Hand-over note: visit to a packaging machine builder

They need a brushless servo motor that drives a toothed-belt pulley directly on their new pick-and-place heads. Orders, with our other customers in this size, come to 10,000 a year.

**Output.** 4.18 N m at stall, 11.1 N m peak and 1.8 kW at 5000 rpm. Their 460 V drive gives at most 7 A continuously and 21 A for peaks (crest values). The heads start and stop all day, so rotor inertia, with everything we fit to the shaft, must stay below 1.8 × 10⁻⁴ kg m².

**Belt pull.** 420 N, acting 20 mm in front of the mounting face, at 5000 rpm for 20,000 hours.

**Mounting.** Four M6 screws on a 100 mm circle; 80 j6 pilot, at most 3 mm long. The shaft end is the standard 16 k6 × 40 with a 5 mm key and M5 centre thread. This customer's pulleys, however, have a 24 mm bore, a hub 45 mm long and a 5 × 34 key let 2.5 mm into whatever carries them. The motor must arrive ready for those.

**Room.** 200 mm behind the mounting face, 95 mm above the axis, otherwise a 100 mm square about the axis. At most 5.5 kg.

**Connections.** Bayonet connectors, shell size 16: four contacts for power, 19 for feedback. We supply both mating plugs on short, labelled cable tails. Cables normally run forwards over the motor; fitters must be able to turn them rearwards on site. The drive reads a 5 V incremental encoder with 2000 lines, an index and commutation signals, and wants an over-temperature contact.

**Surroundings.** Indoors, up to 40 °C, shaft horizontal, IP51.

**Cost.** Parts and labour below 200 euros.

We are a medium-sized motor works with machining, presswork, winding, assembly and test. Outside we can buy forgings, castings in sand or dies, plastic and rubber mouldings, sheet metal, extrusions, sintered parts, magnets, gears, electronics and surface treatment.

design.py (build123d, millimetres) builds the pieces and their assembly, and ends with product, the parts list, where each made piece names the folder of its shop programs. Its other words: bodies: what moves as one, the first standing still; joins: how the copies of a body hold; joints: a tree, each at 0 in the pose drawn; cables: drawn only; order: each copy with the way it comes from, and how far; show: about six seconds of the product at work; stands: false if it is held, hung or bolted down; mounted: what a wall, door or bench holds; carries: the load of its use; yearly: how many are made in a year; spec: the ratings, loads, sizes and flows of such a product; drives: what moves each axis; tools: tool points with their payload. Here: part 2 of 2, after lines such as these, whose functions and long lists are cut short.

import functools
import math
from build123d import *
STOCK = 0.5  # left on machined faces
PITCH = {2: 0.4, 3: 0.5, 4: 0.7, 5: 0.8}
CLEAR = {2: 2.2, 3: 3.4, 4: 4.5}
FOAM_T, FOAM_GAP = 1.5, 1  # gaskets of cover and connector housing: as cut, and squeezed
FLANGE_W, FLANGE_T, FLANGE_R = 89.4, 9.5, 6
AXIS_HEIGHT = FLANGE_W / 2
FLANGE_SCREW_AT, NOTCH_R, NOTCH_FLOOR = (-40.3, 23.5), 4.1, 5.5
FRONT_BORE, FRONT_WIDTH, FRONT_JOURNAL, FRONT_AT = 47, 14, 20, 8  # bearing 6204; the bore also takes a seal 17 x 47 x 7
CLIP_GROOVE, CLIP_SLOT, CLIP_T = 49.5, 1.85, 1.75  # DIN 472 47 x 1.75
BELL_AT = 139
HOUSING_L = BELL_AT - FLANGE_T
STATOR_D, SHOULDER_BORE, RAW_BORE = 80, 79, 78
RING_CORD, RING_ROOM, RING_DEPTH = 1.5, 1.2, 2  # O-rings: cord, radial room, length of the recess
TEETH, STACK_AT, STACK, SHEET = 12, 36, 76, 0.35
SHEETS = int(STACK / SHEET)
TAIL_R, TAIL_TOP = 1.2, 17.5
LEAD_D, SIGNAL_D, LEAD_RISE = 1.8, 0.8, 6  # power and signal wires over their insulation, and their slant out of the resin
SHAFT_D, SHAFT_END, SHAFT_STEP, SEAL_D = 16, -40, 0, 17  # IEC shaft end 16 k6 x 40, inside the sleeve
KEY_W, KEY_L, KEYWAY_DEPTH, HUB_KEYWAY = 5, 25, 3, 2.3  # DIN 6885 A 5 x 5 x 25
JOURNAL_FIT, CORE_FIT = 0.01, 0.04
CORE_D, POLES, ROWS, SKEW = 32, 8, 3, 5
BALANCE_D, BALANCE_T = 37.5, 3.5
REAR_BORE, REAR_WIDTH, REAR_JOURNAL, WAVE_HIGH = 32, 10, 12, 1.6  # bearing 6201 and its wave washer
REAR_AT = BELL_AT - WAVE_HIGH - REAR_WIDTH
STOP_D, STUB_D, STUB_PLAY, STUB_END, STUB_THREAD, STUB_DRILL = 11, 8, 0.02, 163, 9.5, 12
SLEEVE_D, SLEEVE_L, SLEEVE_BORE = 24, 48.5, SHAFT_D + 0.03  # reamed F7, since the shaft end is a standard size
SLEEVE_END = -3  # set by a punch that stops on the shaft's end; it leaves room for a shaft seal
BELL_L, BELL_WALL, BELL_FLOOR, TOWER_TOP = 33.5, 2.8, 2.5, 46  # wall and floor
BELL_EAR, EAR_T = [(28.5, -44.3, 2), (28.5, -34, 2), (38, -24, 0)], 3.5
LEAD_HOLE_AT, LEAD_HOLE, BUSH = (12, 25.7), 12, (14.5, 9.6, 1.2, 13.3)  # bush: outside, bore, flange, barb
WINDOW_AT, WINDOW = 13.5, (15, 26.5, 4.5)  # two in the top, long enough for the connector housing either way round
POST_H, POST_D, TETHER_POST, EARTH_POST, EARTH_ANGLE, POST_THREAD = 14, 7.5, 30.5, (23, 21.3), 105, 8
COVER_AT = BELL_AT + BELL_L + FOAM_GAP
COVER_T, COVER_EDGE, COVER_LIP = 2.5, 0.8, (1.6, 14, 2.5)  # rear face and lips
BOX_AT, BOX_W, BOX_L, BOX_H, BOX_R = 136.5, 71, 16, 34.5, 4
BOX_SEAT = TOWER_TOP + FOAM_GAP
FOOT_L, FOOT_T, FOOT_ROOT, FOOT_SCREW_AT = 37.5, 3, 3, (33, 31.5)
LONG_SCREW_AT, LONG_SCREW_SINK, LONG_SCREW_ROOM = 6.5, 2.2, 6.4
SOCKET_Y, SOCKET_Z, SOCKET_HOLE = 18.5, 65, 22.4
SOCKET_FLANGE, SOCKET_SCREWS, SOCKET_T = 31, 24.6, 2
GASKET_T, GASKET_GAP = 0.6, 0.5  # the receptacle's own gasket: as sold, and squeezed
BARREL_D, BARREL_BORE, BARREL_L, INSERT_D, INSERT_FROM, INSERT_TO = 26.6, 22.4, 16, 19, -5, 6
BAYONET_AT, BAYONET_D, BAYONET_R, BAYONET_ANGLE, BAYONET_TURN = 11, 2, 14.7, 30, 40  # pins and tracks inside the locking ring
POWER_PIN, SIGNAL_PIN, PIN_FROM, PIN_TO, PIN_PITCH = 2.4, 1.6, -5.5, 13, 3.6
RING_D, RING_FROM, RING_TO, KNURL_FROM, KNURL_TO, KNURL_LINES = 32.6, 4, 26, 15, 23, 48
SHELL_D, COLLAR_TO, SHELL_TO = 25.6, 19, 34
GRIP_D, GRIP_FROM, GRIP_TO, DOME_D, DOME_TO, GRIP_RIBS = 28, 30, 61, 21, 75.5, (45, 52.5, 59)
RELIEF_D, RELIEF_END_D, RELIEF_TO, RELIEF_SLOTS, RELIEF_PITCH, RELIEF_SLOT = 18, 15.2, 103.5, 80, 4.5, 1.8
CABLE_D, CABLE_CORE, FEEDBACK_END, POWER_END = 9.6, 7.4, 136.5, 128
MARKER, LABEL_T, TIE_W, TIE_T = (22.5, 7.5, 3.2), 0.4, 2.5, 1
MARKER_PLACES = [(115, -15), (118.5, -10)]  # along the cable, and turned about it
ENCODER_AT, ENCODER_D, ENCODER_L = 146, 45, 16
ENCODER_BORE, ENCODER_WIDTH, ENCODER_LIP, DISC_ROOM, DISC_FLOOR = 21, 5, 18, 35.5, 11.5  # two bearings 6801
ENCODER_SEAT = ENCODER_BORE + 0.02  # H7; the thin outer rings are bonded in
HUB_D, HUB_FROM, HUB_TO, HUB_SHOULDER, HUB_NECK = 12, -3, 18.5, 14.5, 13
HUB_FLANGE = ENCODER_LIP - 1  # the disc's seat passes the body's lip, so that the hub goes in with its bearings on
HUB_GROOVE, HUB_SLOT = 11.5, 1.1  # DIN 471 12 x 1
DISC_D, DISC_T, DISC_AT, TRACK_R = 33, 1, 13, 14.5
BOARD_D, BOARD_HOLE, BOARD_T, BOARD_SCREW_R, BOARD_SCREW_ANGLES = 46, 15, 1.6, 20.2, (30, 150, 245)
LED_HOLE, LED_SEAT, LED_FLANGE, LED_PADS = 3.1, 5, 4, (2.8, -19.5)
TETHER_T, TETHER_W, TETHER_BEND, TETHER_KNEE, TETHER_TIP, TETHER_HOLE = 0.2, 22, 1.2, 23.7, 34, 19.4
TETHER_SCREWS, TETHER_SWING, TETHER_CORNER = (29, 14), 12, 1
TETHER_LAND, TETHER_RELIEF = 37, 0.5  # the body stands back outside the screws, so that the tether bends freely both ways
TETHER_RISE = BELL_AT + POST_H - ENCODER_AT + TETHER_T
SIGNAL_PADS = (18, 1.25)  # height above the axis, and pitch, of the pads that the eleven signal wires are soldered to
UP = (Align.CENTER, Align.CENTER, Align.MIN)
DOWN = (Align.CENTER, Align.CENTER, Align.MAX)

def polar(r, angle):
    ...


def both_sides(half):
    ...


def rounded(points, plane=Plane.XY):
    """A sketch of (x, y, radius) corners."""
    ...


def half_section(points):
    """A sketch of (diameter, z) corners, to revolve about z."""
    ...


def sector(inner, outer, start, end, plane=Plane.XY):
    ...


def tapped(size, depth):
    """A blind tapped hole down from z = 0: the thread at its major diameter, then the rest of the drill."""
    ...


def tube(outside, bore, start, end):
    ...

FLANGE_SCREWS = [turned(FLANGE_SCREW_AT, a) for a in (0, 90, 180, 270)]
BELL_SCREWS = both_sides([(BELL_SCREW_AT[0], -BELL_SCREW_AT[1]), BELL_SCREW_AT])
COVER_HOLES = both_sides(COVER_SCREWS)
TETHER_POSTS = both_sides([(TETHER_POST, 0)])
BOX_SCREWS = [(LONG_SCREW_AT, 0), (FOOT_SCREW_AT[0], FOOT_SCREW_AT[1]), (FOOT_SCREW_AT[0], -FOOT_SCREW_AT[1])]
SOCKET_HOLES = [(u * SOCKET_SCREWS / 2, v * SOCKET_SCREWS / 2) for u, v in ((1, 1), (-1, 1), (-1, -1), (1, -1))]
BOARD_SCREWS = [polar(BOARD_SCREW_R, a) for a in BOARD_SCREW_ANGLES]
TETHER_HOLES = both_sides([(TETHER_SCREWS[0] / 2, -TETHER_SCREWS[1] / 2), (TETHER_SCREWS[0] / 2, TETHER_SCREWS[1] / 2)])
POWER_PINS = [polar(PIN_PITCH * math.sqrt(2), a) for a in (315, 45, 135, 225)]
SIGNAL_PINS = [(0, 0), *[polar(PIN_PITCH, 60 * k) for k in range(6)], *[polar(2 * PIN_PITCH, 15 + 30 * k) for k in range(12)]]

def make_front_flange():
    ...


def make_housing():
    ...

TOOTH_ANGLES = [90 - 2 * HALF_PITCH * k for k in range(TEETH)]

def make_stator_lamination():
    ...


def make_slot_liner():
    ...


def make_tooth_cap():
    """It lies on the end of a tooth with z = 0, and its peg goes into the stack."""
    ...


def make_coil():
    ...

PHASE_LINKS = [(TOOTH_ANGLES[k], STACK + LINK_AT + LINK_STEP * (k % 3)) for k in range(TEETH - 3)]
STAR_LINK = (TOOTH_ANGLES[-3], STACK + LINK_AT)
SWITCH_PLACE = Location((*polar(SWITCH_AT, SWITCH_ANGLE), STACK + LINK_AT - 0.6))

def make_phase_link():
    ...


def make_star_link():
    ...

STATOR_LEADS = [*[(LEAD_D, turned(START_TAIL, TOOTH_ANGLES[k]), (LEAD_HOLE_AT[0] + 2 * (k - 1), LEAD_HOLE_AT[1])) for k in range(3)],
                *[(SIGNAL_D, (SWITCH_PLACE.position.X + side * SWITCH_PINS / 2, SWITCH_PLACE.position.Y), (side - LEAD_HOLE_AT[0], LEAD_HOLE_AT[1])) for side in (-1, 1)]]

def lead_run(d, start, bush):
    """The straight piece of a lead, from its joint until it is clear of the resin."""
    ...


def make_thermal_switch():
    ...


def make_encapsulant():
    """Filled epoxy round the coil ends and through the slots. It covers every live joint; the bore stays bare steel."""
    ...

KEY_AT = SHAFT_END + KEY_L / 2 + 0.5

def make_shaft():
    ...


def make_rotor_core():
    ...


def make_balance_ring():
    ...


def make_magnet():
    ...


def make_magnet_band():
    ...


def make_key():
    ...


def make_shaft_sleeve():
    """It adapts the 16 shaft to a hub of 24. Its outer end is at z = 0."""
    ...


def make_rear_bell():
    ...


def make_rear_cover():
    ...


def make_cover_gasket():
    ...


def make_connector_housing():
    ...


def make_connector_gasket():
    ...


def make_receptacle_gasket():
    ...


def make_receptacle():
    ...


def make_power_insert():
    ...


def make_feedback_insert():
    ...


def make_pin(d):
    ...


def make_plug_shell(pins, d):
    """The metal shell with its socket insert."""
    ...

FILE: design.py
@functools.cache
def make_locking_ring():
    plain, bore = RING_D - 0.8, BARREL_D + 0.4
    with BuildPart() as ring:
        revolve(half_section([(bore, RING_FROM), (plain - 1, RING_FROM), (plain, RING_FROM + 0.5), (plain, KNURL_FROM), (RING_D, KNURL_FROM + 0.4), (RING_D, KNURL_TO - 0.4), (plain, KNURL_TO), (plain, RING_TO - 0.6), (plain - 1.2, RING_TO),
                              (GRIP_D + 0.6, RING_TO), (GRIP_D + 0.6, COLLAR_TO + 2), (SHELL_D + 0.2, COLLAR_TO + 2), (SHELL_D + 0.2, COLLAR_TO), (bore, COLLAR_TO)]), Axis.Z)
        for k in range(3):  # bayonet tracks, each with a window in which its pin shows when it is locked
            home = BAYONET_ANGLE + 120 * k
            track = Plane.XY.offset(BAYONET_AT - BAYONET_D / 2)
            extrude(sector(bore / 2 - 1, BAYONET_R + 0.3, home - 6, home + BAYONET_TURN + 6, track), amount=BAYONET_D + 0.3, dir=(0, 0, 1), mode=Mode.SUBTRACT)
            extrude(sector(bore / 2 - 1, BAYONET_R + 0.3, home + BAYONET_TURN - 6, home + BAYONET_TURN + 6, track), amount=BAYONET_AT, dir=(0, 0, -1), mode=Mode.SUBTRACT)
        with Locations((0, 0, BAYONET_AT + 0.4)):
            with PolarLocations(RING_D / 2 - 1, 3, BAYONET_ANGLE):
                Cylinder(1.3, 3, rotation=(0, 90, 0), mode=Mode.SUBTRACT)
        with BuildSketch():  # diamond knurl
            Polygon((-0.38, 0), (0.3, -0.6), (0.3, 0.6), align=None)
        line = extrude(amount=(KNURL_TO - KNURL_FROM) * 0.6, both=True, mode=Mode.PRIVATE)
        for hand in (30, -30):
            with Locations((0, 0, (KNURL_FROM + KNURL_TO) / 2)):
                with PolarLocations(RING_D / 2, KNURL_LINES, hand / 20):
                    add(line, rotation=(hand, 0, 0), mode=Mode.SUBTRACT)
    return ring.part


def make_plug_grip():
    r = GRIP_D / 2
    with BuildPart() as grip:
        with BuildSketch(Plane.XZ):
            with BuildLine():
                ribs = [p for z in GRIP_RIBS for p in ((r, z - 0.6), (r + 0.35, z - 0.2), (r + 0.35, z + 0.2), (r, z + 0.6))]
                Polyline((DOME_D / 2, DOME_TO), (RELIEF_D / 2, DOME_TO), (RELIEF_END_D / 2, RELIEF_TO - 0.6), (RELIEF_END_D / 2 - 0.6, RELIEF_TO), (CABLE_D / 2, RELIEF_TO), (CABLE_D / 2, SHELL_TO),
                         (SHELL_D / 2, SHELL_TO), (SHELL_D / 2, GRIP_FROM), (r, GRIP_FROM), *ribs, (r, GRIP_TO))
                TangentArc((r, GRIP_TO), (DOME_D / 2, DOME_TO), tangent=(0, 1))
            make_face()
        revolve(axis=Axis.Z)
        extrude(rounded([(-4.5, GRIP_FROM, 0), (4.5, GRIP_FROM, 0), (4.5, GRIP_TO - 5, 3.5), (-4.5, GRIP_TO - 5, 3.5)], Plane.XZ.offset(1 - r)), amount=-2.7)  # the pad that marks the key
        with BuildPart(mode=Mode.SUBTRACT):  # slots of the strain relief
            with BuildSketch(Plane.YZ):
                for k in range(5):
                    z, reach = RELIEF_SLOTS + k * RELIEF_PITCH, 7.6 - 0.25 * k
                    with Locations(*([(0, z)] if k == 2 else [(side * (reach + 1.2) / 2, z) for side in (1, -1)])):
                        SlotOverall(2 * reach if k == 2 else reach - 1.2, RELIEF_SLOT)
            extrude(amount=r, both=True)
            with BuildSketch(Plane.XZ):
                with Locations(*[(0, RELIEF_SLOTS + (k + 0.5) * RELIEF_PITCH) for k in (1, 3)]):
                    SlotOverall(7, RELIEF_SLOT - 0.4)
            extrude(amount=r, both=True)
            Cylinder(CABLE_D / 2 + 1.2, RELIEF_TO, align=UP, mode=Mode.SUBTRACT)
    return grip.part


def make_cable_jacket(end):
    return tube(CABLE_D, CABLE_CORE, SHELL_TO, end)


def make_cable_cores(end, count):
    """Screen and conductors, which show where the cable is cut."""
    with BuildPart() as cores:
        with Locations((0, 0, SHELL_TO)):
            Cylinder(CABLE_CORE / 2, end - SHELL_TO, align=UP)
        with Locations((0, 0, end)):
            with PolarLocations(2.2, count):
                Cylinder(1.9 * math.sin(math.pi / count), 0.8, align=UP)
    return cores.part


SADDLE_T = 0.8


def tie_strap():
    with BuildPart() as strap:
        with BuildSketch(Plane.XY.offset(-TIE_W / 2)):
            with Locations((0, SADDLE_T / 2)):
                Circle((CABLE_D + SADDLE_T) / 2 + TIE_T)
                Circle((CABLE_D + SADDLE_T) / 2, mode=Mode.SUBTRACT)
        extrude(amount=TIE_W)
    return strap.part


def make_marker_carrier():
    length, wide, high = MARKER
    with BuildPart() as carrier:
        with BuildSketch():
            with Locations((0, CABLE_D / 2 + high / 2 + SADDLE_T / 2)):
                RectangleRounded(wide, high, 1.2)
                RectangleRounded(wide - 1.4, high - 1.4, 0.5, mode=Mode.SUBTRACT)
        extrude(amount=length / 2, both=True)
        extrude(sector(CABLE_D / 2, CABLE_D / 2 + SADDLE_T, 10, 170), amount=5, both=True)
        add(tie_strap(), mode=Mode.SUBTRACT)
    return carrier.part


def make_marker_label():
    """A printed strip, pushed tight into its clear carrier, above the tie's strap."""
    length, wide, high = MARKER
    with BuildPart() as label:
        with Locations((0, CABLE_D / 2 + high / 2 + SADDLE_T / 2 + 0.15, 0)):
            Box(wide - 1.4 + 0.02, LABEL_T, length - 1)
    return label.part


def make_cable_tie():
    with BuildPart() as tie:
        with Locations((CABLE_D / 2 + SADDLE_T + 1.9, 0, 0)):
            Box(3.6, 5, 4.7)
        fillet(tie.edges(), 0.7)
        add(tie_strap())
    return tie.part


# ================================================================ encoder
BEARINGS_L = 2 * ENCODER_WIDTH
BODY_OUTLINE = [(ENCODER_SEAT, 0.3), (ENCODER_SEAT + 0.6, 0), (TETHER_LAND, 0), (TETHER_LAND, TETHER_RELIEF), (ENCODER_D - 0.6, TETHER_RELIEF), (ENCODER_D, TETHER_RELIEF + 0.3),
                (ENCODER_D, ENCODER_L - 0.3), (ENCODER_D - 0.6, ENCODER_L), (DISC_ROOM, ENCODER_L), (DISC_ROOM, DISC_FLOOR), (ENCODER_LIP, DISC_FLOOR), (ENCODER_LIP, BEARINGS_L), (ENCODER_SEAT, BEARINGS_L)]
HUB_SEAT = HUB_D + JOURNAL_FIT
HUB_OUTLINE = [(STUB_D + 0.6, HUB_FROM), (HUB_SEAT - 0.6, HUB_FROM), (HUB_SEAT, HUB_FROM + 0.3), (HUB_SEAT, -HUB_SLOT), (HUB_GROOVE, -HUB_SLOT), (HUB_GROOVE, 0), (HUB_SEAT, 0), (HUB_SEAT, BEARINGS_L),
               (HUB_SHOULDER, BEARINGS_L), (HUB_SHOULDER, DISC_AT - 1), (HUB_FLANGE, DISC_AT - 1), (HUB_FLANGE, DISC_AT), (HUB_NECK, DISC_AT), (HUB_NECK, HUB_TO - 0.3), (HUB_NECK - 0.6, HUB_TO), (STUB_D, HUB_TO), (STUB_D, HUB_FROM + 0.3)]
SMALL_HOLE = (5.4, 6.8)  # M2: thread and drill


def make_encoder_body():
    with BuildPart() as body:
        revolve(half_section(BODY_OUTLINE), Axis.Z)
        with Locations(*[Location((*p, ENCODER_L)) for p in BOARD_SCREWS], *[Location((*p, 0), (180, 0, 0)) for p in TETHER_HOLES]):
            add(tapped(2, SMALL_HOLE), mode=Mode.SUBTRACT)
        with Locations((0, -TRACK_R, 0)):  # the LED shines through the disc onto the sensor
            Cylinder(LED_HOLE / 2, DISC_FLOOR, align=UP, mode=Mode.SUBTRACT)
            Cylinder(LED_FLANGE / 2, LED_SEAT, align=UP, mode=Mode.SUBTRACT)
    return body.part


def make_encoder_hub():
    with BuildPart() as hub:
        revolve(half_section(HUB_OUTLINE), Axis.Z)
    return hub.part


def make_code_disc():
    return tube(DISC_D, HUB_NECK + 0.1, 0, DISC_T)


def tether_outline(grown=0):
    """Its ends are round about the shaft, and turn within the spot faces of the posts. In the flat they lie further out."""
    corner = Vector(math.sqrt(TETHER_TIP**2 - (TETHER_W / 2) ** 2) + grown, TETHER_W / 2)
    with BuildSketch() as outline:
        with BuildLine():
            for side in (1, -1):
                ThreePointArc(side * Vector(corner.X, -corner.Y), (side * (TETHER_TIP + grown), 0), side * corner)
                Line(side * corner, side * Vector(-corner.X, corner.Y))
        make_face()
        fillet(outline.vertices(), TETHER_CORNER)
    return outline.sketch


def make_encoder_tether():
    """Stiff round the shaft and soft along it. Its slots let the encoder turn to set the commutation."""
    t, r = TETHER_T, TETHER_BEND
    half = [(TETHER_KNEE + t, 0, r + t), (TETHER_KNEE + t, TETHER_RISE, r), (TETHER_TIP + 1, TETHER_RISE, 0), (TETHER_TIP + 1, TETHER_RISE + t, 0), (TETHER_KNEE, TETHER_RISE + t, r + t), (TETHER_KNEE, t, r)]
    with BuildPart() as tether:
        extrude(rounded(both_sides(half), Plane.XZ), amount=TETHER_W / 2, both=True)
        extrude(tether_outline(), amount=TETHER_RISE + t, dir=(0, 0, 1), mode=Mode.INTERSECT)
        with BuildSketch():
            Circle(TETHER_HOLE / 2)
            with Locations(*TETHER_HOLES):
                Circle(CLEAR[2] / 2)
            for middle in (0, 180):
                SlotArc(CenterArc((0, 0), TETHER_POST, middle - TETHER_SWING, 2 * TETHER_SWING, mode=Mode.PRIVATE), CLEAR[3])
        extrude(amount=TETHER_RISE + t, mode=Mode.SUBTRACT)
    return tether.part


def make_encoder_board():
    with BuildPart() as board:
        with BuildSketch():
            Circle(BOARD_D / 2)
            Circle(BOARD_HOLE / 2, mode=Mode.SUBTRACT)
            with Locations(*BOARD_SCREWS):
                Circle(CLEAR[2] / 2, mode=Mode.SUBTRACT)
        extrude(amount=BOARD_T)
    return board.part


def make_led():
    with BuildPart() as led:
        Cylinder(1.9, 1, align=UP)
        Cylinder(1.5, 5.2, align=UP)
        fillet(led.edges().sort_by(Axis.Z)[-1], 1.4)
        with GridLocations(2.5, 0, 2, 1):
            Box(0.5, 0.5, 4, align=DOWN)
    return led.part


# ================================================================ standard parts
def ball_track(bore, outside, width, play=0.0):
    with BuildPart() as track:
        with Locations((0, 0, width / 2)):
            Torus((bore + outside) / 4, 0.15 * (outside - bore) + play)
    return track.part


def make_inner_ring(bore, outside, width):
    with BuildPart() as ring:
        add(tube(bore + 0.32 * (outside - bore), bore, 0, width))
        add(ball_track(bore, outside, width, 0.03), mode=Mode.SUBTRACT)
    return ring.part


def make_outer_ring(bore, outside, width):
    """With its balls and seals."""
    inner, race = bore + 0.32 * (outside - bore) + 0.1, outside - 0.25 * (outside - bore)
    with BuildPart() as ring:
        revolve(half_section([(inner, 0.3), (race, 0.3), (race, 0), (outside, 0), (outside, width), (race, width), (race, width - 0.3), (inner, width - 0.3)]), Axis.Z)
        add(ball_track(bore, outside, width))
    return ring.part


def make_screw(size, length, head_d, head_h, key=0, dome=0):
    """With a hexagon socket of that key, or else a cross recess; dome rounds the head."""
    with BuildPart() as screw:
        Cylinder(head_d / 2, head_h, align=UP)
        fillet(screw.edges().sort_by(Axis.Z)[-1], dome or size / 10)
        Cylinder(size / 2, length, align=DOWN)
        chamfer(screw.edges().sort_by(Axis.Z)[0], 0.12 * size)
        with BuildSketch(Plane.XY.offset(head_h)):
            if key:
                RegularPolygon(key / 2, 6, major_radius=False)
            else:
                Rectangle(head_d / 2, size / 5)
                Rectangle(size / 5, head_d / 2)
        extrude(amount=-0.55 * head_h, mode=Mode.SUBTRACT)
    return screw.part


def make_o_ring(bore):
    with BuildPart() as ring:
        Torus((bore + RING_CORD) / 2, RING_CORD / 2)
    return ring.part


def make_snap_bush():
    outside, bore, flange, barb = BUSH
    wall = BELL_FLOOR + STOCK
    with BuildPart() as bush:
        revolve(half_section([(bore + 1, -flange), (outside, -flange), (outside, 0), (LEAD_HOLE, 0), (LEAD_HOLE, wall), (barb, wall), (LEAD_HOLE - 0.6, wall + 2), (bore, wall + 2), (bore, 0)]), Axis.Z)
        with Locations((0, 0, 0.5)):
            Box(outside, 1.2, 2 * wall, align=UP, mode=Mode.SUBTRACT)
            Box(1.2, outside, 2 * wall, align=UP, mode=Mode.SUBTRACT)
    return bush.part


def make_wave_washer():
    def crest(radius):
        wave = (WAVE_HIGH - 0.4) / 2
        return Edge.make_spline([(*polar(radius, a), wave + wave * math.cos(math.radians(3 * a))) for a in range(0, 360, 10)], periodic=True)

    with BuildPart() as washer:
        extrude(Face.make_surface_from_curves(crest(13.2), crest(15.8)), amount=0.4, dir=(0, 0, 1))
    return washer.part


def make_bore_circlip():
    outer, lug, width, hole, gap = CLIP_GROOVE / 2, 6.4, 4.4, 2.5, 7.3
    reach, across = outer - lug + hole, gap / 2 + hole
    turn = math.asin(across / reach)
    with BuildPart() as ring:
        with BuildSketch() as flat:
            Circle(outer + width)
            with Locations((0, -0.2 * width)):
                Circle(outer - 0.8 * width, mode=Mode.SUBTRACT)
            with Locations(Location((0, 0, 0), (0, 0, math.degrees(turn)))):
                with Locations((-gap / 4, -outer)):
                    Rectangle(2 * hole + gap / 2, 2 * lug)
            mirror(about=Plane.YZ)
            Circle(outer, mode=Mode.INTERSECT)
            Rectangle(gap, 2 * outer, align=(Align.CENTER, Align.MAX), mode=Mode.SUBTRACT)
            fillet(flat.vertices(), 0.2 * width)
            with Locations(*both_sides([(across, -reach * math.cos(turn))])):
                Circle(hole / 2, mode=Mode.SUBTRACT)
        extrude(amount=CLIP_T)
    return ring.part


def make_hub_circlip():
    inner, lug, width, hole, wide, gap = HUB_GROOVE / 2, 3.3, 1.8, 1.7, 3.4, 3.3
    across = (gap + wide) / 2
    with BuildPart() as ring:
        with BuildSketch() as flat:
            with Locations((0, 0.2 * width)):
                Circle(inner + 0.8 * width)
            with Locations(*both_sides([(across, -0.6 * inner)])):
                Rectangle(wide, inner + lug, align=(Align.CENTER, Align.MAX))
            Circle(inner + lug, mode=Mode.INTERSECT)
            Circle(inner, mode=Mode.SUBTRACT)
            Rectangle(gap, inner + 2 * lug, align=(Align.CENTER, Align.MAX), mode=Mode.SUBTRACT)
            fillet(flat.vertices(), 0.15 * width)
            with Locations(*both_sides([(across, -math.sqrt((inner + lug - hole) ** 2 - across**2))])):
                Circle(hole / 2, mode=Mode.SUBTRACT)
        extrude(amount=1)
    return ring.part


LUG_T, LUG_REACH, LUG_TUBE, LOCK_T = 1.6, 14, 4.2, 0.9


def make_lock_washer():
    with BuildPart() as washer:
        add(tube(7.6, 4.6, 0, LOCK_T))
        with Locations(Location((3.8, 0, LOCK_T / 2), (30, 0, 0))):
            Box(3.8, 0.28, 4 * LOCK_T, mode=Mode.SUBTRACT)
    return washer.part


def make_earth_lug():
    with BuildPart() as lug:
        with BuildSketch():
            Circle(4)
            Rectangle(LUG_REACH / 2 + 1, LUG_TUBE - 0.4, align=(Align.MIN, Align.CENTER))
            Circle(4.3 / 2, mode=Mode.SUBTRACT)
        extrude(amount=LUG_T)
        with BuildSketch(Plane.YZ.offset(LUG_REACH / 2)):
            with Locations((0, LUG_TUBE / 2 + 0.05)):
                Circle(LUG_TUBE / 2)
                Circle(1.3, mode=Mode.SUBTRACT)
        extrude(amount=LUG_REACH / 2)
    return lug.part


# ================================================================ the motor
MOTOR = Plane((0, 0, AXIS_HEIGHT), x_dir=(0, 1, 0), z_dir=(1, 0, 0)).location
BOX = Location((BOX_AT, 0, AXIS_HEIGHT + BOX_SEAT))
POWER, FEEDBACK = (Plane((BOX_AT - GASKET_GAP, side * SOCKET_Y, AXIS_HEIGHT + SOCKET_Z), x_dir=(0, -1, 0), z_dir=(-1, 0, 0)).location for side in (1, -1))
MARKERS = [plug * Location((0, 0, z), angle) for plug, (z, angle) in zip((POWER, FEEDBACK), MARKER_PLACES)]
FLIP = Rot(180, 0, 0)
BOARD_TOP = ENCODER_AT + ENCODER_L + BOARD_T


def at(z, angle=0, point=(0, 0)):
    """A place on the motor: along the shaft, turned about it, and off it."""
    return MOTOR * Location((*point, z), angle)


if __name__ == "__main__":
    lamination, liner, cap, coil, link = make_stator_lamination(), make_slot_liner(), make_tooth_cap(), make_coil(), make_phase_link()
    magnet, balance_ring, bush = make_magnet(), make_balance_ring(), make_snap_bush()
    cap_screw, pan_screw = make_screw(4, 16, 7, 4, key=3), make_screw(2, 5, 4, 1.6, dome=0.85)
    short_screw, button_screw = make_screw(3, 6, 5.7, 1.65, key=2, dome=1.4), make_screw(3, 8, 5.7, 1.65, key=2, dome=1.4)
    small_inner, small_outer = make_inner_ring(HUB_D, ENCODER_BORE, ENCODER_WIDTH), make_outer_ring(HUB_D, ENCODER_BORE, ENCODER_WIDTH)
    receptacle, flange_gasket, power_pin, signal_pin = make_receptacle(), make_receptacle_gasket(), make_pin(POWER_PIN), make_pin(SIGNAL_PIN)
    ring, grip, carrier, label, tie = make_locking_ring(), make_plug_grip(), make_marker_carrier(), make_marker_label(), make_cable_tie()
    assembly = Compound(children=[
        at(FLANGE_T) * make_housing(),  # Housing-1
        at(0) * make_front_flange(),  # Front flange-1
        at(BELL_AT) * make_rear_bell(),  # Rear bell-1
        at(COVER_AT) * make_rear_cover(),  # Rear cover-1
        BOX * make_connector_housing(),  # Connector housing-1
        *[at(STACK_AT + k * STACK / SHEETS) * lamination for k in range(SHEETS)],  # Stator lamination
        *[at(STACK_AT + z, a) * way * liner for a in TOOTH_ANGLES for z, way in ((0, Pos()), (STACK, FLIP))],  # Slot liner
        *[at(STACK_AT + z, a) * way * cap for z, way in ((0, FLIP), (STACK, Pos())) for a in TOOTH_ANGLES],  # Tooth cap
        *[at(STACK_AT, a) * coil for a in TOOTH_ANGLES],  # Coil
        *[at(STACK_AT + z, a) * link for a, z in PHASE_LINKS],  # Phase link
        at(STACK_AT + STAR_LINK[1], STAR_LINK[0]) * make_star_link(),  # Star link-1
        at(STACK_AT) * SWITCH_PLACE * make_thermal_switch(),  # Thermal switch-1
        at(STACK_AT) * make_encapsulant(),  # Encapsulant-1
        at(0) * make_shaft(),  # Shaft-1
        at(STACK_AT) * make_rotor_core(),  # Rotor core-1
        *[at(z) * balance_ring for z in (STACK_AT - BALANCE_T, STACK_AT + STACK)],  # Balance ring
        *[at(STACK_AT + row * STACK / ROWS, 360 * k / POLES + SKEW * (row - 1)) * magnet for row in range(ROWS) for k in range(POLES)],  # Magnet
        at(STACK_AT) * make_magnet_band(),  # Magnet band-1
        Location((KEY_AT, KEYWAY_DEPTH - SHAFT_D / 2, AXIS_HEIGHT), (90, 0, 0)) * make_key(),  # Key-1
        at(SLEEVE_END - SLEEVE_L, 180) * make_shaft_sleeve(),  # Shaft sleeve-1
        at(FRONT_AT) * make_inner_ring(FRONT_JOURNAL, FRONT_BORE, FRONT_WIDTH),  # Front bearing inner ring-1
        at(FRONT_AT) * make_outer_ring(FRONT_JOURNAL, FRONT_BORE, FRONT_WIDTH),  # Front bearing outer ring-1
        at(FRONT_AT - CLIP_T, 172) * make_bore_circlip(),  # Bore circlip-1
        at(REAR_AT) * make_inner_ring(REAR_JOURNAL, REAR_BORE, REAR_WIDTH),  # Rear bearing inner ring-1
        at(REAR_AT) * make_outer_ring(REAR_JOURNAL, REAR_BORE, REAR_WIDTH),  # Rear bearing outer ring-1
        at(BELL_AT - WAVE_HIGH) * make_wave_washer(),  # Wave washer-1
        *[at(BELL_AT - STOCK, 0, p) * bush for p in both_sides([LEAD_HOLE_AT])],  # Lead bush
        at(FLANGE_T + RING_DEPTH / 2) * make_o_ring(SHOULDER_BORE - 0.3),  # Front O-ring-1
        at(BELL_AT - RING_DEPTH / 2) * make_o_ring(STATOR_D - 0.3),  # Rear O-ring-1
        *[at(NOTCH_FLOOR, 0, p) * FLIP * cap_screw for p in FLANGE_SCREWS],  # Flange screw
        *[at(BELL_AT + (BELL_FLOOR if p[1] > 0 else EAR_T), 0, p) * cap_screw for p in BELL_SCREWS],  # Bell screw
        at(ENCODER_AT) * make_encoder_body(),  # Encoder body-1
        at(ENCODER_AT) * make_encoder_hub(),  # Encoder hub-1
        *[at(ENCODER_AT + z) * small_inner for z in (0, ENCODER_WIDTH)],  # Encoder bearing inner ring
        *[at(ENCODER_AT + z) * small_outer for z in (0, ENCODER_WIDTH)],  # Encoder bearing outer ring
        at(ENCODER_AT - 1) * make_hub_circlip(),  # Hub circlip-1
        at(ENCODER_AT + DISC_AT) * make_code_disc(),  # Code disc-1
        at(ENCODER_AT + LED_SEAT - 1, 0, (0, -TRACK_R)) * make_led(),  # Encoder LED-1
        at(ENCODER_AT - TETHER_T) * make_encoder_tether(),  # Encoder tether-1
        at(ENCODER_AT + ENCODER_L) * make_encoder_board(),  # Encoder board-1
        *[at(ENCODER_AT - TETHER_T, 0, p) * FLIP * pan_screw for p in TETHER_HOLES],  # Tether screw
        *[at(BOARD_TOP, 0, p) * pan_screw for p in BOARD_SCREWS],  # Board screw
        *[at(BELL_AT + POST_H + TETHER_T, 0, p) * short_screw for p in TETHER_POSTS],  # Tab screw
        at(ENCODER_AT + HUB_TO) * tube(12, 4.3, 0, 1),  # Hub washer-1
        at(ENCODER_AT + HUB_TO + 1) * make_screw(4, 10, 7.6, 2.2, key=2.5, dome=1.85),  # Hub screw-1
        at(BELL_AT + POST_H, EARTH_ANGLE, EARTH_POST) * make_earth_lug(),  # Earth lug-1
        at(BELL_AT + POST_H + LUG_T, 0, EARTH_POST) * make_lock_washer(),  # Earth washer-1
        at(BELL_AT + POST_H + LUG_T + LOCK_T, 0, EARTH_POST) * make_screw(4, 8, 8, 3.1, dome=1.7),  # Earth screw-1
        at(COVER_AT - (FOAM_T + FOAM_GAP) / 2) * make_cover_gasket(),  # Cover gasket-1
        *[at(COVER_AT + COVER_T, 0, p) * button_screw for p in COVER_HOLES],  # Cover screw
        BOX * Pos(0, 0, -(FOAM_T + FOAM_GAP) / 2) * make_connector_gasket(),  # Connector gasket-1
        BOX * Pos(*BOX_SCREWS[0], BOX_H - LONG_SCREW_SINK) * make_screw(3, 40, 5.5, 3, key=2.5),  # Long screw-1
        *[BOX * Pos(*p, FOOT_T) * button_screw for p in BOX_SCREWS[1:]],  # Foot screw
        *[place * Pos(0, 0, -(GASKET_T + GASKET_GAP) / 2) * flange_gasket for place in (POWER, FEEDBACK)],  # Receptacle gasket
        *[place * Pos(*p, SOCKET_T) * short_screw for place in (POWER, FEEDBACK) for p in SOCKET_HOLES],  # Receptacle screw
        POWER * receptacle,  # Power receptacle-1
        POWER * make_power_insert(),  # Power insert-1
        *[POWER * Pos(*p) * power_pin for p in POWER_PINS],  # Power pin
        FEEDBACK * receptacle,  # Feedback receptacle-1
        FEEDBACK * make_feedback_insert(),  # Feedback insert-1
        *[FEEDBACK * Pos(*p) * signal_pin for p in SIGNAL_PINS],  # Feedback pin
        POWER * make_plug_shell(POWER_PINS, POWER_PIN),  # Power plug shell-1
        POWER * ring,  # Power plug ring-1
        POWER * grip,  # Power plug grip-1
        POWER * make_cable_jacket(POWER_END),  # Power cable-1
        POWER * make_cable_cores(POWER_END, 4),  # Power cable cores-1
        FEEDBACK * make_plug_shell(SIGNAL_PINS, SIGNAL_PIN),  # Feedback plug shell-1
        FEEDBACK * ring,  # Feedback plug ring-1

        FEEDBACK * grip,  # Feedback plug grip-1
        FEEDBACK * make_cable_jacket(FEEDBACK_END),  # Feedback cable-1
        FEEDBACK * make_cable_cores(FEEDBACK_END, 7),  # Feedback cable cores-1
        *[place * carrier for place in MARKERS],  # Marker carrier
        MARKERS[0] * label,  # Power label-1
        MARKERS[1] * label,  # Feedback label-1
        *[place * tie for place in MARKERS],  # Cable tie
    ])


# ================================================================ the product
def copies(name, count, first=1):
    return [f"{name}-{k}" for k in range(first, first + count)]


def made(name, material, finish, **more):
    return {name: {"folder": name.lower().replace(" ", "_"), "material": material, "finish": finish, **more}}


def bought(name, what, material, finish, grams, **more):
    return {name: {"bought": what, "material": material, "finish": finish, "grams": grams, **more}}


def standard(name, what, finish="blackened steel"):
    return {name: {"bought": what, "finish": finish}}


def sealing_screw(name, head, size, length, grams):
    """An O-ring in its head shuts the hole that it goes through."""
    thread = {"male": True, "d": size, "pitch": PITCH[size], "from": [0, 0, 0], "to": [0, 0, -length]}
    return bought(name, f"self-sealing {head} screw M{size} x {length}, silicone O-ring under the head", "steel", "blackened steel", grams, threads=[thread])


def put(names, way=None, travel=0, **more):
    return {"put": [names] if isinstance(names, str) else names, **({"from": list(way), "travel": travel} if way else {}), **more}


def wire(d, colour, *points):
    """Through (x, y, z above the axis) points, each with its direction."""
    return {"d": d, "finish": f"{colour} plastic", "through": [["frame", [round(p[0], 2), round(p[1], 2), round(p[2] + AXIS_HEIGHT, 2)], list(way)] for p, way in points]}


FRONT, REAR, ABOVE, BELOW, NEAR = (-1, 0, 0), (1, 0, 0), (0, 0, 1), (0, 0, -1), (0, -1, 0)
TAIL_AT, WALL_AT, RISER_AT = STACK_AT + STACK + TAIL_TOP, BELL_AT + BELL_FLOOR / 2, BELL_AT + 8.5
LOOP_AT, LOOP_R = BELL_AT + 15, 7.5  # slack in the leads, for the connector housing to be turned round


def contact(side, pin):
    """The rear end of a receptacle's pin, which a wire reaches from behind."""
    return (BOX_AT - GASKET_GAP - PIN_FROM, side * SOCKET_Y - pin[0], SOCKET_Z + pin[1]), FRONT


def lead(d, start, bush, colour, pin):
    """From the winding through the bell's wall, round a loop, and through the window in its top to a pin."""
    run, (y, z) = lead_run(d, start, bush), bush
    way = [round(v, 2) for v in Vector(run.Z, run.X, run.Y).normalized()]
    return wire(d, colour, ((TAIL_AT, *start), way), ((TAIL_AT + run.Z, start[0] + run.X, start[1] + run.Y), way), ((WALL_AT, y, z), REAR),
                ((LOOP_AT, y, z), REAR), ((LOOP_AT + LOOP_R, y, z + LOOP_R), ABOVE), ((LOOP_AT, y, z + 2 * LOOP_R), FRONT), ((RISER_AT, y, BOX_SEAT), ABOVE), contact(math.copysign(1, y), pin))


def earth_lead():
    end, y = Vector(*EARTH_POST) + Vector(*polar(LUG_REACH, EARTH_ANGLE)), WINDOW_AT + 4.5
    start = ((BELL_AT + POST_H + LUG_TUBE / 2, end.X, end.Y), (0, *[round(v, 2) for v in polar(1, EARTH_ANGLE)]))
    r = 3 * LEAD_D
    loop = [((LOOP_AT + 7, y, end.Y + r), REAR), ((LOOP_AT + 7 + r, y, end.Y), BELOW), ((LOOP_AT + 13, y - r, end.Y - r), NEAR), ((LOOP_AT + 14, y - 2 * r, end.Y), ABOVE)]
    return wire(LEAD_D, "green", start, *loop, ((LOOP_AT + 8, y - r, TOWER_TOP - 3.5), (-0.7, 0.7, 0)),
                ((LOOP_AT, y, TOWER_TOP - 3.5), FRONT), ((RISER_AT, y, BOX_SEAT + 2), ABOVE), contact(1, POWER_PINS[3]))


def signal(k, colour, pin):
    """From pad k of the encoder's board to a pin."""
    x, y = RISER_AT + (1 if k % 2 else -1.2), (k - 5) * 0.6 - WINDOW_AT - 3.2
    r, high, across = 3 * SIGNAL_D, SIGNAL_PADS[0], (k - 5) * SIGNAL_PADS[1]
    return wire(SIGNAL_D, colour, ((BOARD_TOP, across, high), REAR), ((BOARD_TOP + r, across, high + r), ABOVE), ((x, y, TOWER_TOP - 4), ABOVE), ((x, y, TOWER_TOP + 2), ABOVE), contact(-1, pin))


def led_wire(side, colour):
    y, low = side * 1.25, -BOARD_D / 2 - 2
    pad = side * LED_PADS[0] / 2
    return wire(0.6, colour, ((ENCODER_AT + LED_SEAT - 5, y, -TRACK_R), FRONT), ((ENCODER_AT - 2.2, y, -TRACK_R - 3), BELOW), ((ENCODER_AT + 2, y, low), REAR), ((BOARD_TOP, pad, low), REAR), ((BOARD_TOP + 2.5, pad, (low + LED_PADS[1]) / 2), ABOVE), ((BOARD_TOP, pad, LED_PADS[1]), FRONT))


LAMINATIONS, LINERS, CAPS, COILS = copies("Stator lamination", SHEETS), copies("Slot liner", 2 * TEETH), copies("Tooth cap", 2 * TEETH), copies("Coil", TEETH)
LINKS, MAGNETS = copies("Phase link", len(PHASE_LINKS)), copies("Magnet", ROWS * POLES)
SIDES = {"Power": (len(POWER_PINS), SOCKET_Y, "600 V 23 A"), "Feedback": (len(SIGNAL_PINS), -SOCKET_Y, "250 V 5 A")}
ROTOR_AXIS = {"at": [0, 0, AXIS_HEIGHT], "axis": [1, 0, 0]}
RADIAL_LOAD = 420  # N, at the middle of the shaft end and 5000 rpm


def connector_pieces(side):
    ways, _, rating = SIDES[side]
    socket, cord = f"bayonet receptacle, shell 16, {ways} contacts, {rating}", f"{side.lower()} cable with moulded bayonet plug, shell 16, {ways} contacts"
    return {
        **bought(f"{side} receptacle", socket, "zinc", "black paint", 25), **bought(f"{side} insert", socket, "PBT-GF30 V0", "black plastic", 4),
        **bought(f"{side} pin", socket, "brass", "gold", 0.7 if side == "Power" else 0.3),
        **bought(f"{side} plug shell", cord, "brass", "brass", 30), **bought(f"{side} plug ring", cord, "zinc", "nickel", 30), **bought(f"{side} plug grip", cord, "TPE", "#2e2c2f plastic", 28),
        **bought(f"{side} cable", cord, "TPE", "black rubber", 4), **bought(f"{side} cable cores", cord, "copper, tinned", "tin", 12),
        **bought(f"{side} label", f"printed strip for cable marker carrier 22.5 x 7.5, {side.upper()}", "PVC", "white plastic", 0.07)}


def connector_steps(side, k):
    ways = SIDES[side][0]
    return [
        put(f"Receptacle gasket-{k}", FRONT, 10),
        put([f"{side} receptacle-1", f"{side} insert-1", *copies(f"{side} pin", ways)], FRONT, 15),
        put(copies("Receptacle screw", 4, 4 * k - 3), FRONT, 25)]


def plug_steps(side, k):
    _, y, _ = SIDES[side]
    return [  # a plug goes on whole, and its ring is then turned
        put(f"{side} plug shell-1", FRONT, 20),
        put(f"{side} plug ring-1", FRONT, 35, turn={"at": [0, y, AXIS_HEIGHT + SOCKET_Z], "axis": [1, 0, 0], "angle": BAYONET_TURN}),
        put([f"{side} plug grip-1", f"{side} cable-1", f"{side} cable cores-1"], FRONT, 10),
        {"group": f"{side.lower()} marker", "steps": [put(f"Marker carrier-{k}"), put(f"{side} label-1", FRONT, 25)]},
        put(f"@{side.lower()} marker", (0, *polar(1, 90 - MARKER_PLACES[k - 1][1])), 15), put(f"Cable tie-{k}", in_place="tied")]


product = {
    "name": "Brushless servo motor, 100 mm bolt circle, 1.8 kW",
    "yearly": 10000,
    "pieces": {
        **made("Housing", "aluminium 6063-T6", "black paint"),
        **made("Front flange", "aluminium A380", "aluminium"),
        **made("Rear bell", "aluminium A380", "black paint"),
        **made("Rear cover", "aluminium A380", "black paint"),
        **made("Connector housing", "aluminium A380", "black paint"),
        **made("Stator lamination", "electrical steel M270-35A", "steel"),
        **made("Slot liner", "PET", "white plastic"),
        **made("Tooth cap", "PPS-GF40", "black plastic"),
        **made("Coil", "copper", "copper", flexible=True),
        **made("Phase link", "copper", "copper"),
        **made("Star link", "copper", "copper"),
        **made("Shaft", "steel C45", "bright steel"),
        **made("Rotor core", "steel C45", "steel"),
        **made("Balance ring", "aluminium 6061-T6", "aluminium"),
        **made("Shaft sleeve", "steel C45", "steel"),
        **made("Encoder body", "aluminium 6061-T6", "aluminium"),
        **made("Encoder hub", "stainless steel 303", "stainless steel"),
        **made("Encoder tether", "stainless spring steel 301", "stainless steel"),
        **made("Encoder board", "FR4", "green"),
        **made("Cover gasket", "foam", "black rubber"), **made("Connector gasket", "foam", "black rubber"),  # closed-cell silicone foam, for 200 C
        **bought("Receptacle gasket", "panel gasket for square-flange receptacles, shell 16", "rubber NBR", "black rubber", 0.4),
        **bought("Thermal switch", "bimetal thermal protector for windings, 8 x 3.6, opens at 150 C, 250 V 2.5 A", "brass", "nickel", 1.5),
        **bought("Encapsulant", "filled epoxy potting resin, class H", "epoxy resin", "#8a5a1e plastic", 185),
        **bought("Magnet", "neodymium arc magnet N42UH, R19.25 x R16 x 25.3, 41 degrees", "NdFeB", "nickel", 7.7),
        **bought("Magnet band", "glass fibre banding tape with resin, 0.25", "glass fibre", "#d8cf9a plastic", 4, flexible=True),  # wound wet, and then cured
        **bought("Key", "parallel key DIN6885 A 5 x 5 x 25, steel C45", "steel C45", "bright steel", 4.7),
        # All bearings are sealed, with grease for 150 C, and have C3 clearance, since their tight seats take up the normal one.
        **standard("Front bearing inner ring", "BEARING 6204", "bright steel"), **standard("Front bearing outer ring", "BEARING 6204"),
        **standard("Rear bearing inner ring", "BEARING 6201", "bright steel"), **standard("Rear bearing outer ring", "BEARING 6201"),
        **standard("Encoder bearing inner ring", "BEARING 6801", "bright steel"), **standard("Encoder bearing outer ring", "BEARING 6801", "bright steel"),
        **bought("Bore circlip", "bore circlip DIN 472 47 x 1.75, groove 49.5 x 1.85", "spring steel", "blackened spring steel", 6.5),
        **bought("Hub circlip", "shaft circlip DIN 471 12 x 1, groove 11.5 x 1.1", "spring steel", "blackened spring steel", 0.5),
        **bought("Wave washer", "wave spring washer for bearing 6201, 31.6 x 26.4 x 0.4, 2.5 high when free, 50 N at 1.6", "spring steel", "bright steel", 0.74, flexible=True),
        **bought("Lead bush", "nylon snap bush (grommet) for a 12 mm hole, 9.6 bore, 3 mm panel, 125 C", "PA6", "black plastic", 0.35, flexible=True),
        **standard("Front O-ring", f"ORING {SHOULDER_BORE}x{RING_CORD}", "black rubber"), **standard("Rear O-ring", f"ORING {STATOR_D}x{RING_CORD}", "black rubber"),
        # Every screw but the earth screw goes in with thread locker. Paint is masked off the threads, and off the seats of heads and seals.
        **standard("Flange screw", "ISO4762 M4x16"), **standard("Foot screw", "ISO7380 M3x8"),
        **standard("Tether screw", "ISO7045 M2x5", "zinc steel"), **standard("Board screw", "ISO7045 M2x5", "zinc steel"), **standard("Tab screw", "ISO7380 M3x6"),
        **standard("Hub screw", "ISO7380 M4x10"), **standard("Earth screw", "ISO7045 M4x8", "zinc steel"),
        **sealing_screw("Bell screw", "socket cap", 4, 16, 2.4), **sealing_screw("Long screw", "socket cap", 3, 40, 2.6),
        **sealing_screw("Cover screw", "button head", 3, 8, 0.6), **sealing_screw("Receptacle screw", "button head", 3, 6, 0.5),
        **bought("Earth washer", "spring lock washer M4, DIN 127 B, 4.1 x 7.6 x 0.9", "zinc steel", "zinc steel", 0.186),
        **bought("Hub washer", "large or penny washer ISO7093 M4, 12 x 1, zinc steel", "steel", "zinc steel", 0.8),
        **bought("Earth lug", "bare ring terminal 2.5 mm2, M4", "copper, tinned", "tin", 1.2),
        **bought("Code disc", "glass code disc 33, 2000 lines, index and 8-pole commutation tracks", "glass", "clear", 1.8),
        **standard("Encoder LED", "LED 3", "clear"),
        **connector_pieces("Power"), **connector_pieces("Feedback"),
        **bought("Marker carrier", "clear cable marker carrier 22.5 x 7.5", "PVC", "clear", 0.7),
        **bought("Cable tie", "cable tie 2.5 x 100, nylon, 80 N", "pa66", "#e6dca8 plastic", 0.3, flexible=True),
    },
    "bodies": {
        "frame": ["Housing-1"],
        "rotor": ["Shaft-1", "Rotor core-1", *copies("Balance ring", 2), *MAGNETS, "Magnet band-1", "Key-1", "Shaft sleeve-1", "Front bearing inner ring-1", "Rear bearing inner ring-1",
                  "Encoder hub-1", *copies("Encoder bearing inner ring", 2), "Hub circlip-1", "Code disc-1", "Hub washer-1", "Hub screw-1"]},
    "joints": [{"name": "rotor", "type": "hinge", "on": "frame", "moves": "rotor", **ROTOR_AXIS}],
    "drives": [{"joint": "rotor", "by": [LAMINATIONS[SHEETS // 2], MAGNETS[POLES]], "rated": 4.18, "peak": 11.1, "speed": 5000 * 6, "brake": False}],
    "tools": [{"on": "Shaft sleeve-1", "at": [SHAFT_END / 2, 0, AXIS_HEIGHT], "payload_kg": round(RADIAL_LOAD / 9.81)}],
    "joins": [
        *[[sheet, "Housing-1", "press"] for sheet in LAMINATIONS],  # the warm housing shrinks onto the stack; the resin keys it when hot
        *[[name, "Encapsulant-1", "glue"] for name in ("Housing-1", *LINERS, *CAPS, *COILS, "Thermal switch-1")],
        *[[name, COILS[k + step], "crimp"] for k, name in enumerate(LINKS) for step in (0, 3)],
        *[["Star link-1", name, "crimp"] for name in COILS[-3:]],
        *[[name, "Shaft-1", "press"] for name in ("Rotor core-1", *copies("Balance ring", 2), "Front bearing inner ring-1", "Rear bearing inner ring-1", "Key-1")],  # the key is tight on its flanks
        ["Shaft sleeve-1", "Shaft-1", "glue"],  # retaining compound keeps it on, and the key turns it
        *[[name, "Rotor core-1", "glue"] for name in copies("Balance ring", 2)],  # aluminium loses its grip when hot
        *[[name, "Rotor core-1", "glue"] for name in MAGNETS], *[["Magnet band-1", name, "glue"] for name in MAGNETS[::POLES]],
        ["Front bearing outer ring-1", "Front flange-1", "press"], ["Bore circlip-1", "Front flange-1", "snap"], *[[name, "Rear bell-1", "snap"] for name in copies("Lead bush", 2)],
        *[[name, "Encoder hub-1", "press"] for name in copies("Encoder bearing inner ring", 2)], ["Hub circlip-1", "Encoder hub-1", "snap"],
        *[[name, "Encoder body-1", "glue"] for name in copies("Encoder bearing outer ring", 2)],
        ["Code disc-1", "Encoder hub-1", "glue"], ["Encoder LED-1", "Encoder body-1", "glue"],
        *[[f"Cable tie-{k}", name, "tie"] for k, side in enumerate(SIDES, 1) for name in (f"{side} cable-1", f"Marker carrier-{k}")],
        *[[f"{side} label-1", f"Marker carrier-{k}", "press"] for k, side in enumerate(SIDES, 1)],
    ],
    # The drive stands in its own cabinet. It limits the current and removes the torque at an emergency stop.
    # Phases U, V, W: 460 V inverter, 6.1 A crest at stall, 19 A peak; power pins A, B, C; 1.5 mm2 to the starts of coils 1, 2, 3; star point in the resin.
    # Earth: power pin D, 1.5 mm2 to a post of its own in the bell.
    # The rotor's magnets are placed from the keyway, so that the index comes when the key points at the connectors.
    # Encoder: 5 V, 0.2 A from the drive; A, B and index as RS-422 pairs, and three commutation signals; eleven wires from the feedback pins, soldered to its board.
    # Thermal switch: an input of the drive, on two feedback pins. There is no brake and no fan.
    "cables": [
        *[lead(*way, colour, pin) for way, colour, pin in zip(STATOR_LEADS, ("brown", "black", "blue", "white", "white"), (*POWER_PINS[:3], *SIGNAL_PINS[13:15]))],
        earth_lead(),
        *[signal(k, colour, SIGNAL_PINS[pin]) for k, (colour, pin) in enumerate(zip(("white", "pink", "yellow", "purple", "orange", "grey", "blue", "brown", "green", "black", "red"), (18, 7, 17, 1, 6, 2, 16, 0, 5, 3, 4)))],
        led_wire(1, "red"), led_wire(-1, "black"),
    ],
    "order": [
        {"group": "winding", "steps": [
            put(LAMINATIONS[0]), *[put(sheet, REAR, 5) for sheet in LAMINATIONS[1:]],
            put(LINERS, REAR, STACK + 5), put(CAPS[:TEETH], FRONT, 10), put(CAPS[TEETH:], REAR, 10), *[put(name, in_place="wound") for name in COILS],
            put("Star link-1", REAR, 10), *[put(LINKS[level::3], REAR, 10) for level in range(3)], put("Thermal switch-1", REAR, 10)]},
        put("Housing-1"), put("@winding", REAR, HOUSING_L), put("Encapsulant-1", in_place="poured"),
        put("Front O-ring-1", FRONT, 10), put("Front flange-1", FRONT, 25), put(copies("Flange screw", 4), FRONT, 25),
        put("Rear O-ring-1", REAR, 10),
        {"group": "bell", "steps": [put("Rear bell-1"), put(copies("Lead bush", 2), FRONT, 20), put("Wave washer-1", FRONT, 20)]},
        put("@bell", REAR, 25), put(copies("Bell screw", 4), REAR, 55),
        {"group": "rotor", "steps": [
            put("Shaft-1"), put("Balance ring-1", REAR, 135), put("Rotor core-1", REAR, 135), put("Balance ring-2", REAR, 60),
            *[put(MAGNETS[row * POLES + k], (0, *polar(1, 360 * k / POLES + SKEW * (row - 1))), 10) for row in range(ROWS) for k in range(POLES)],
            put("Magnet band-1", in_place="wound"),
            put(["Front bearing inner ring-1", "Front bearing outer ring-1"], FRONT, 70), put(["Rear bearing inner ring-1", "Rear bearing outer ring-1"], REAR, 45)]},
        put("@rotor", FRONT, 175), put("Bore circlip-1", FRONT, 55),
        {"group": "encoder spindle", "steps": [  # the bare hub stands on its rear end, and each bearing is pressed on by its inner ring
            put("Encoder hub-1"),
            *[put([f"Encoder bearing inner ring-{k}", f"Encoder bearing outer ring-{k}"], FRONT, 15) for k in (2, 1)],
            put("Hub circlip-1", FRONT, 10)]},
        {"group": "encoder", "steps": [
            put("Encoder body-1"), put("@encoder spindle", FRONT, 25),
            put("Encoder LED-1", FRONT, 15), put("Code disc-1", REAR, 10),
            put("Encoder tether-1", FRONT, 15), put(copies("Tether screw", 4), FRONT, 10),
            put("Encoder board-1", REAR, 10), put(copies("Board screw", 3), REAR, 10)]},
        put("@encoder", REAR, 35), put("Hub washer-1", REAR, 15), put("Hub screw-1", REAR, 25), put(copies("Tab screw", 2), REAR, 30),
        put("Earth lug-1", REAR, 25), put("Earth washer-1", REAR, 25), put("Earth screw-1", REAR, 30),
        put("Connector gasket-1", ABOVE, 10), put("Connector housing-1", ABOVE, 10), put(["Long screw-1", *copies("Foot screw", 2)], ABOVE, 45),
        *[step for k, side in enumerate(SIDES, 1) for step in connector_steps(side, k)],
        put("Cover gasket-1", REAR, 10), put("Rear cover-1", REAR, 10), put(copies("Cover screw", 4), REAR, 15),
        put("Key-1", NEAR, 10), put("Shaft sleeve-1", FRONT, 45),
        *[step for k, side in enumerate(SIDES, 1) for step in plug_steps(side, k)],
    ],
    "show": [{"move": {"rotor": 90}, "seconds": 0.8}, {"move": {"rotor": 180}, "seconds": 0.8}, {"move": {"rotor": 1080}, "seconds": 2.5, "steady": True}, {"move": {"rotor": 0}, "seconds": 2}],
    "stands": False, "mounted": ["Front flange-1"],  # it is bolted to a machine by its flange
    "carries": [{"on": ["Shaft sleeve-1"], "newtons": RADIAL_LOAD}],
    "spec": {"grams": 4900, "size": [228, FLANGE_W, 127], "mates": [["Front flange-1", "PCD 100"]], "volts": 460, "ip": 51, "loads": [{"joint": "rotor", "newton_metres": 11.1}]},
}
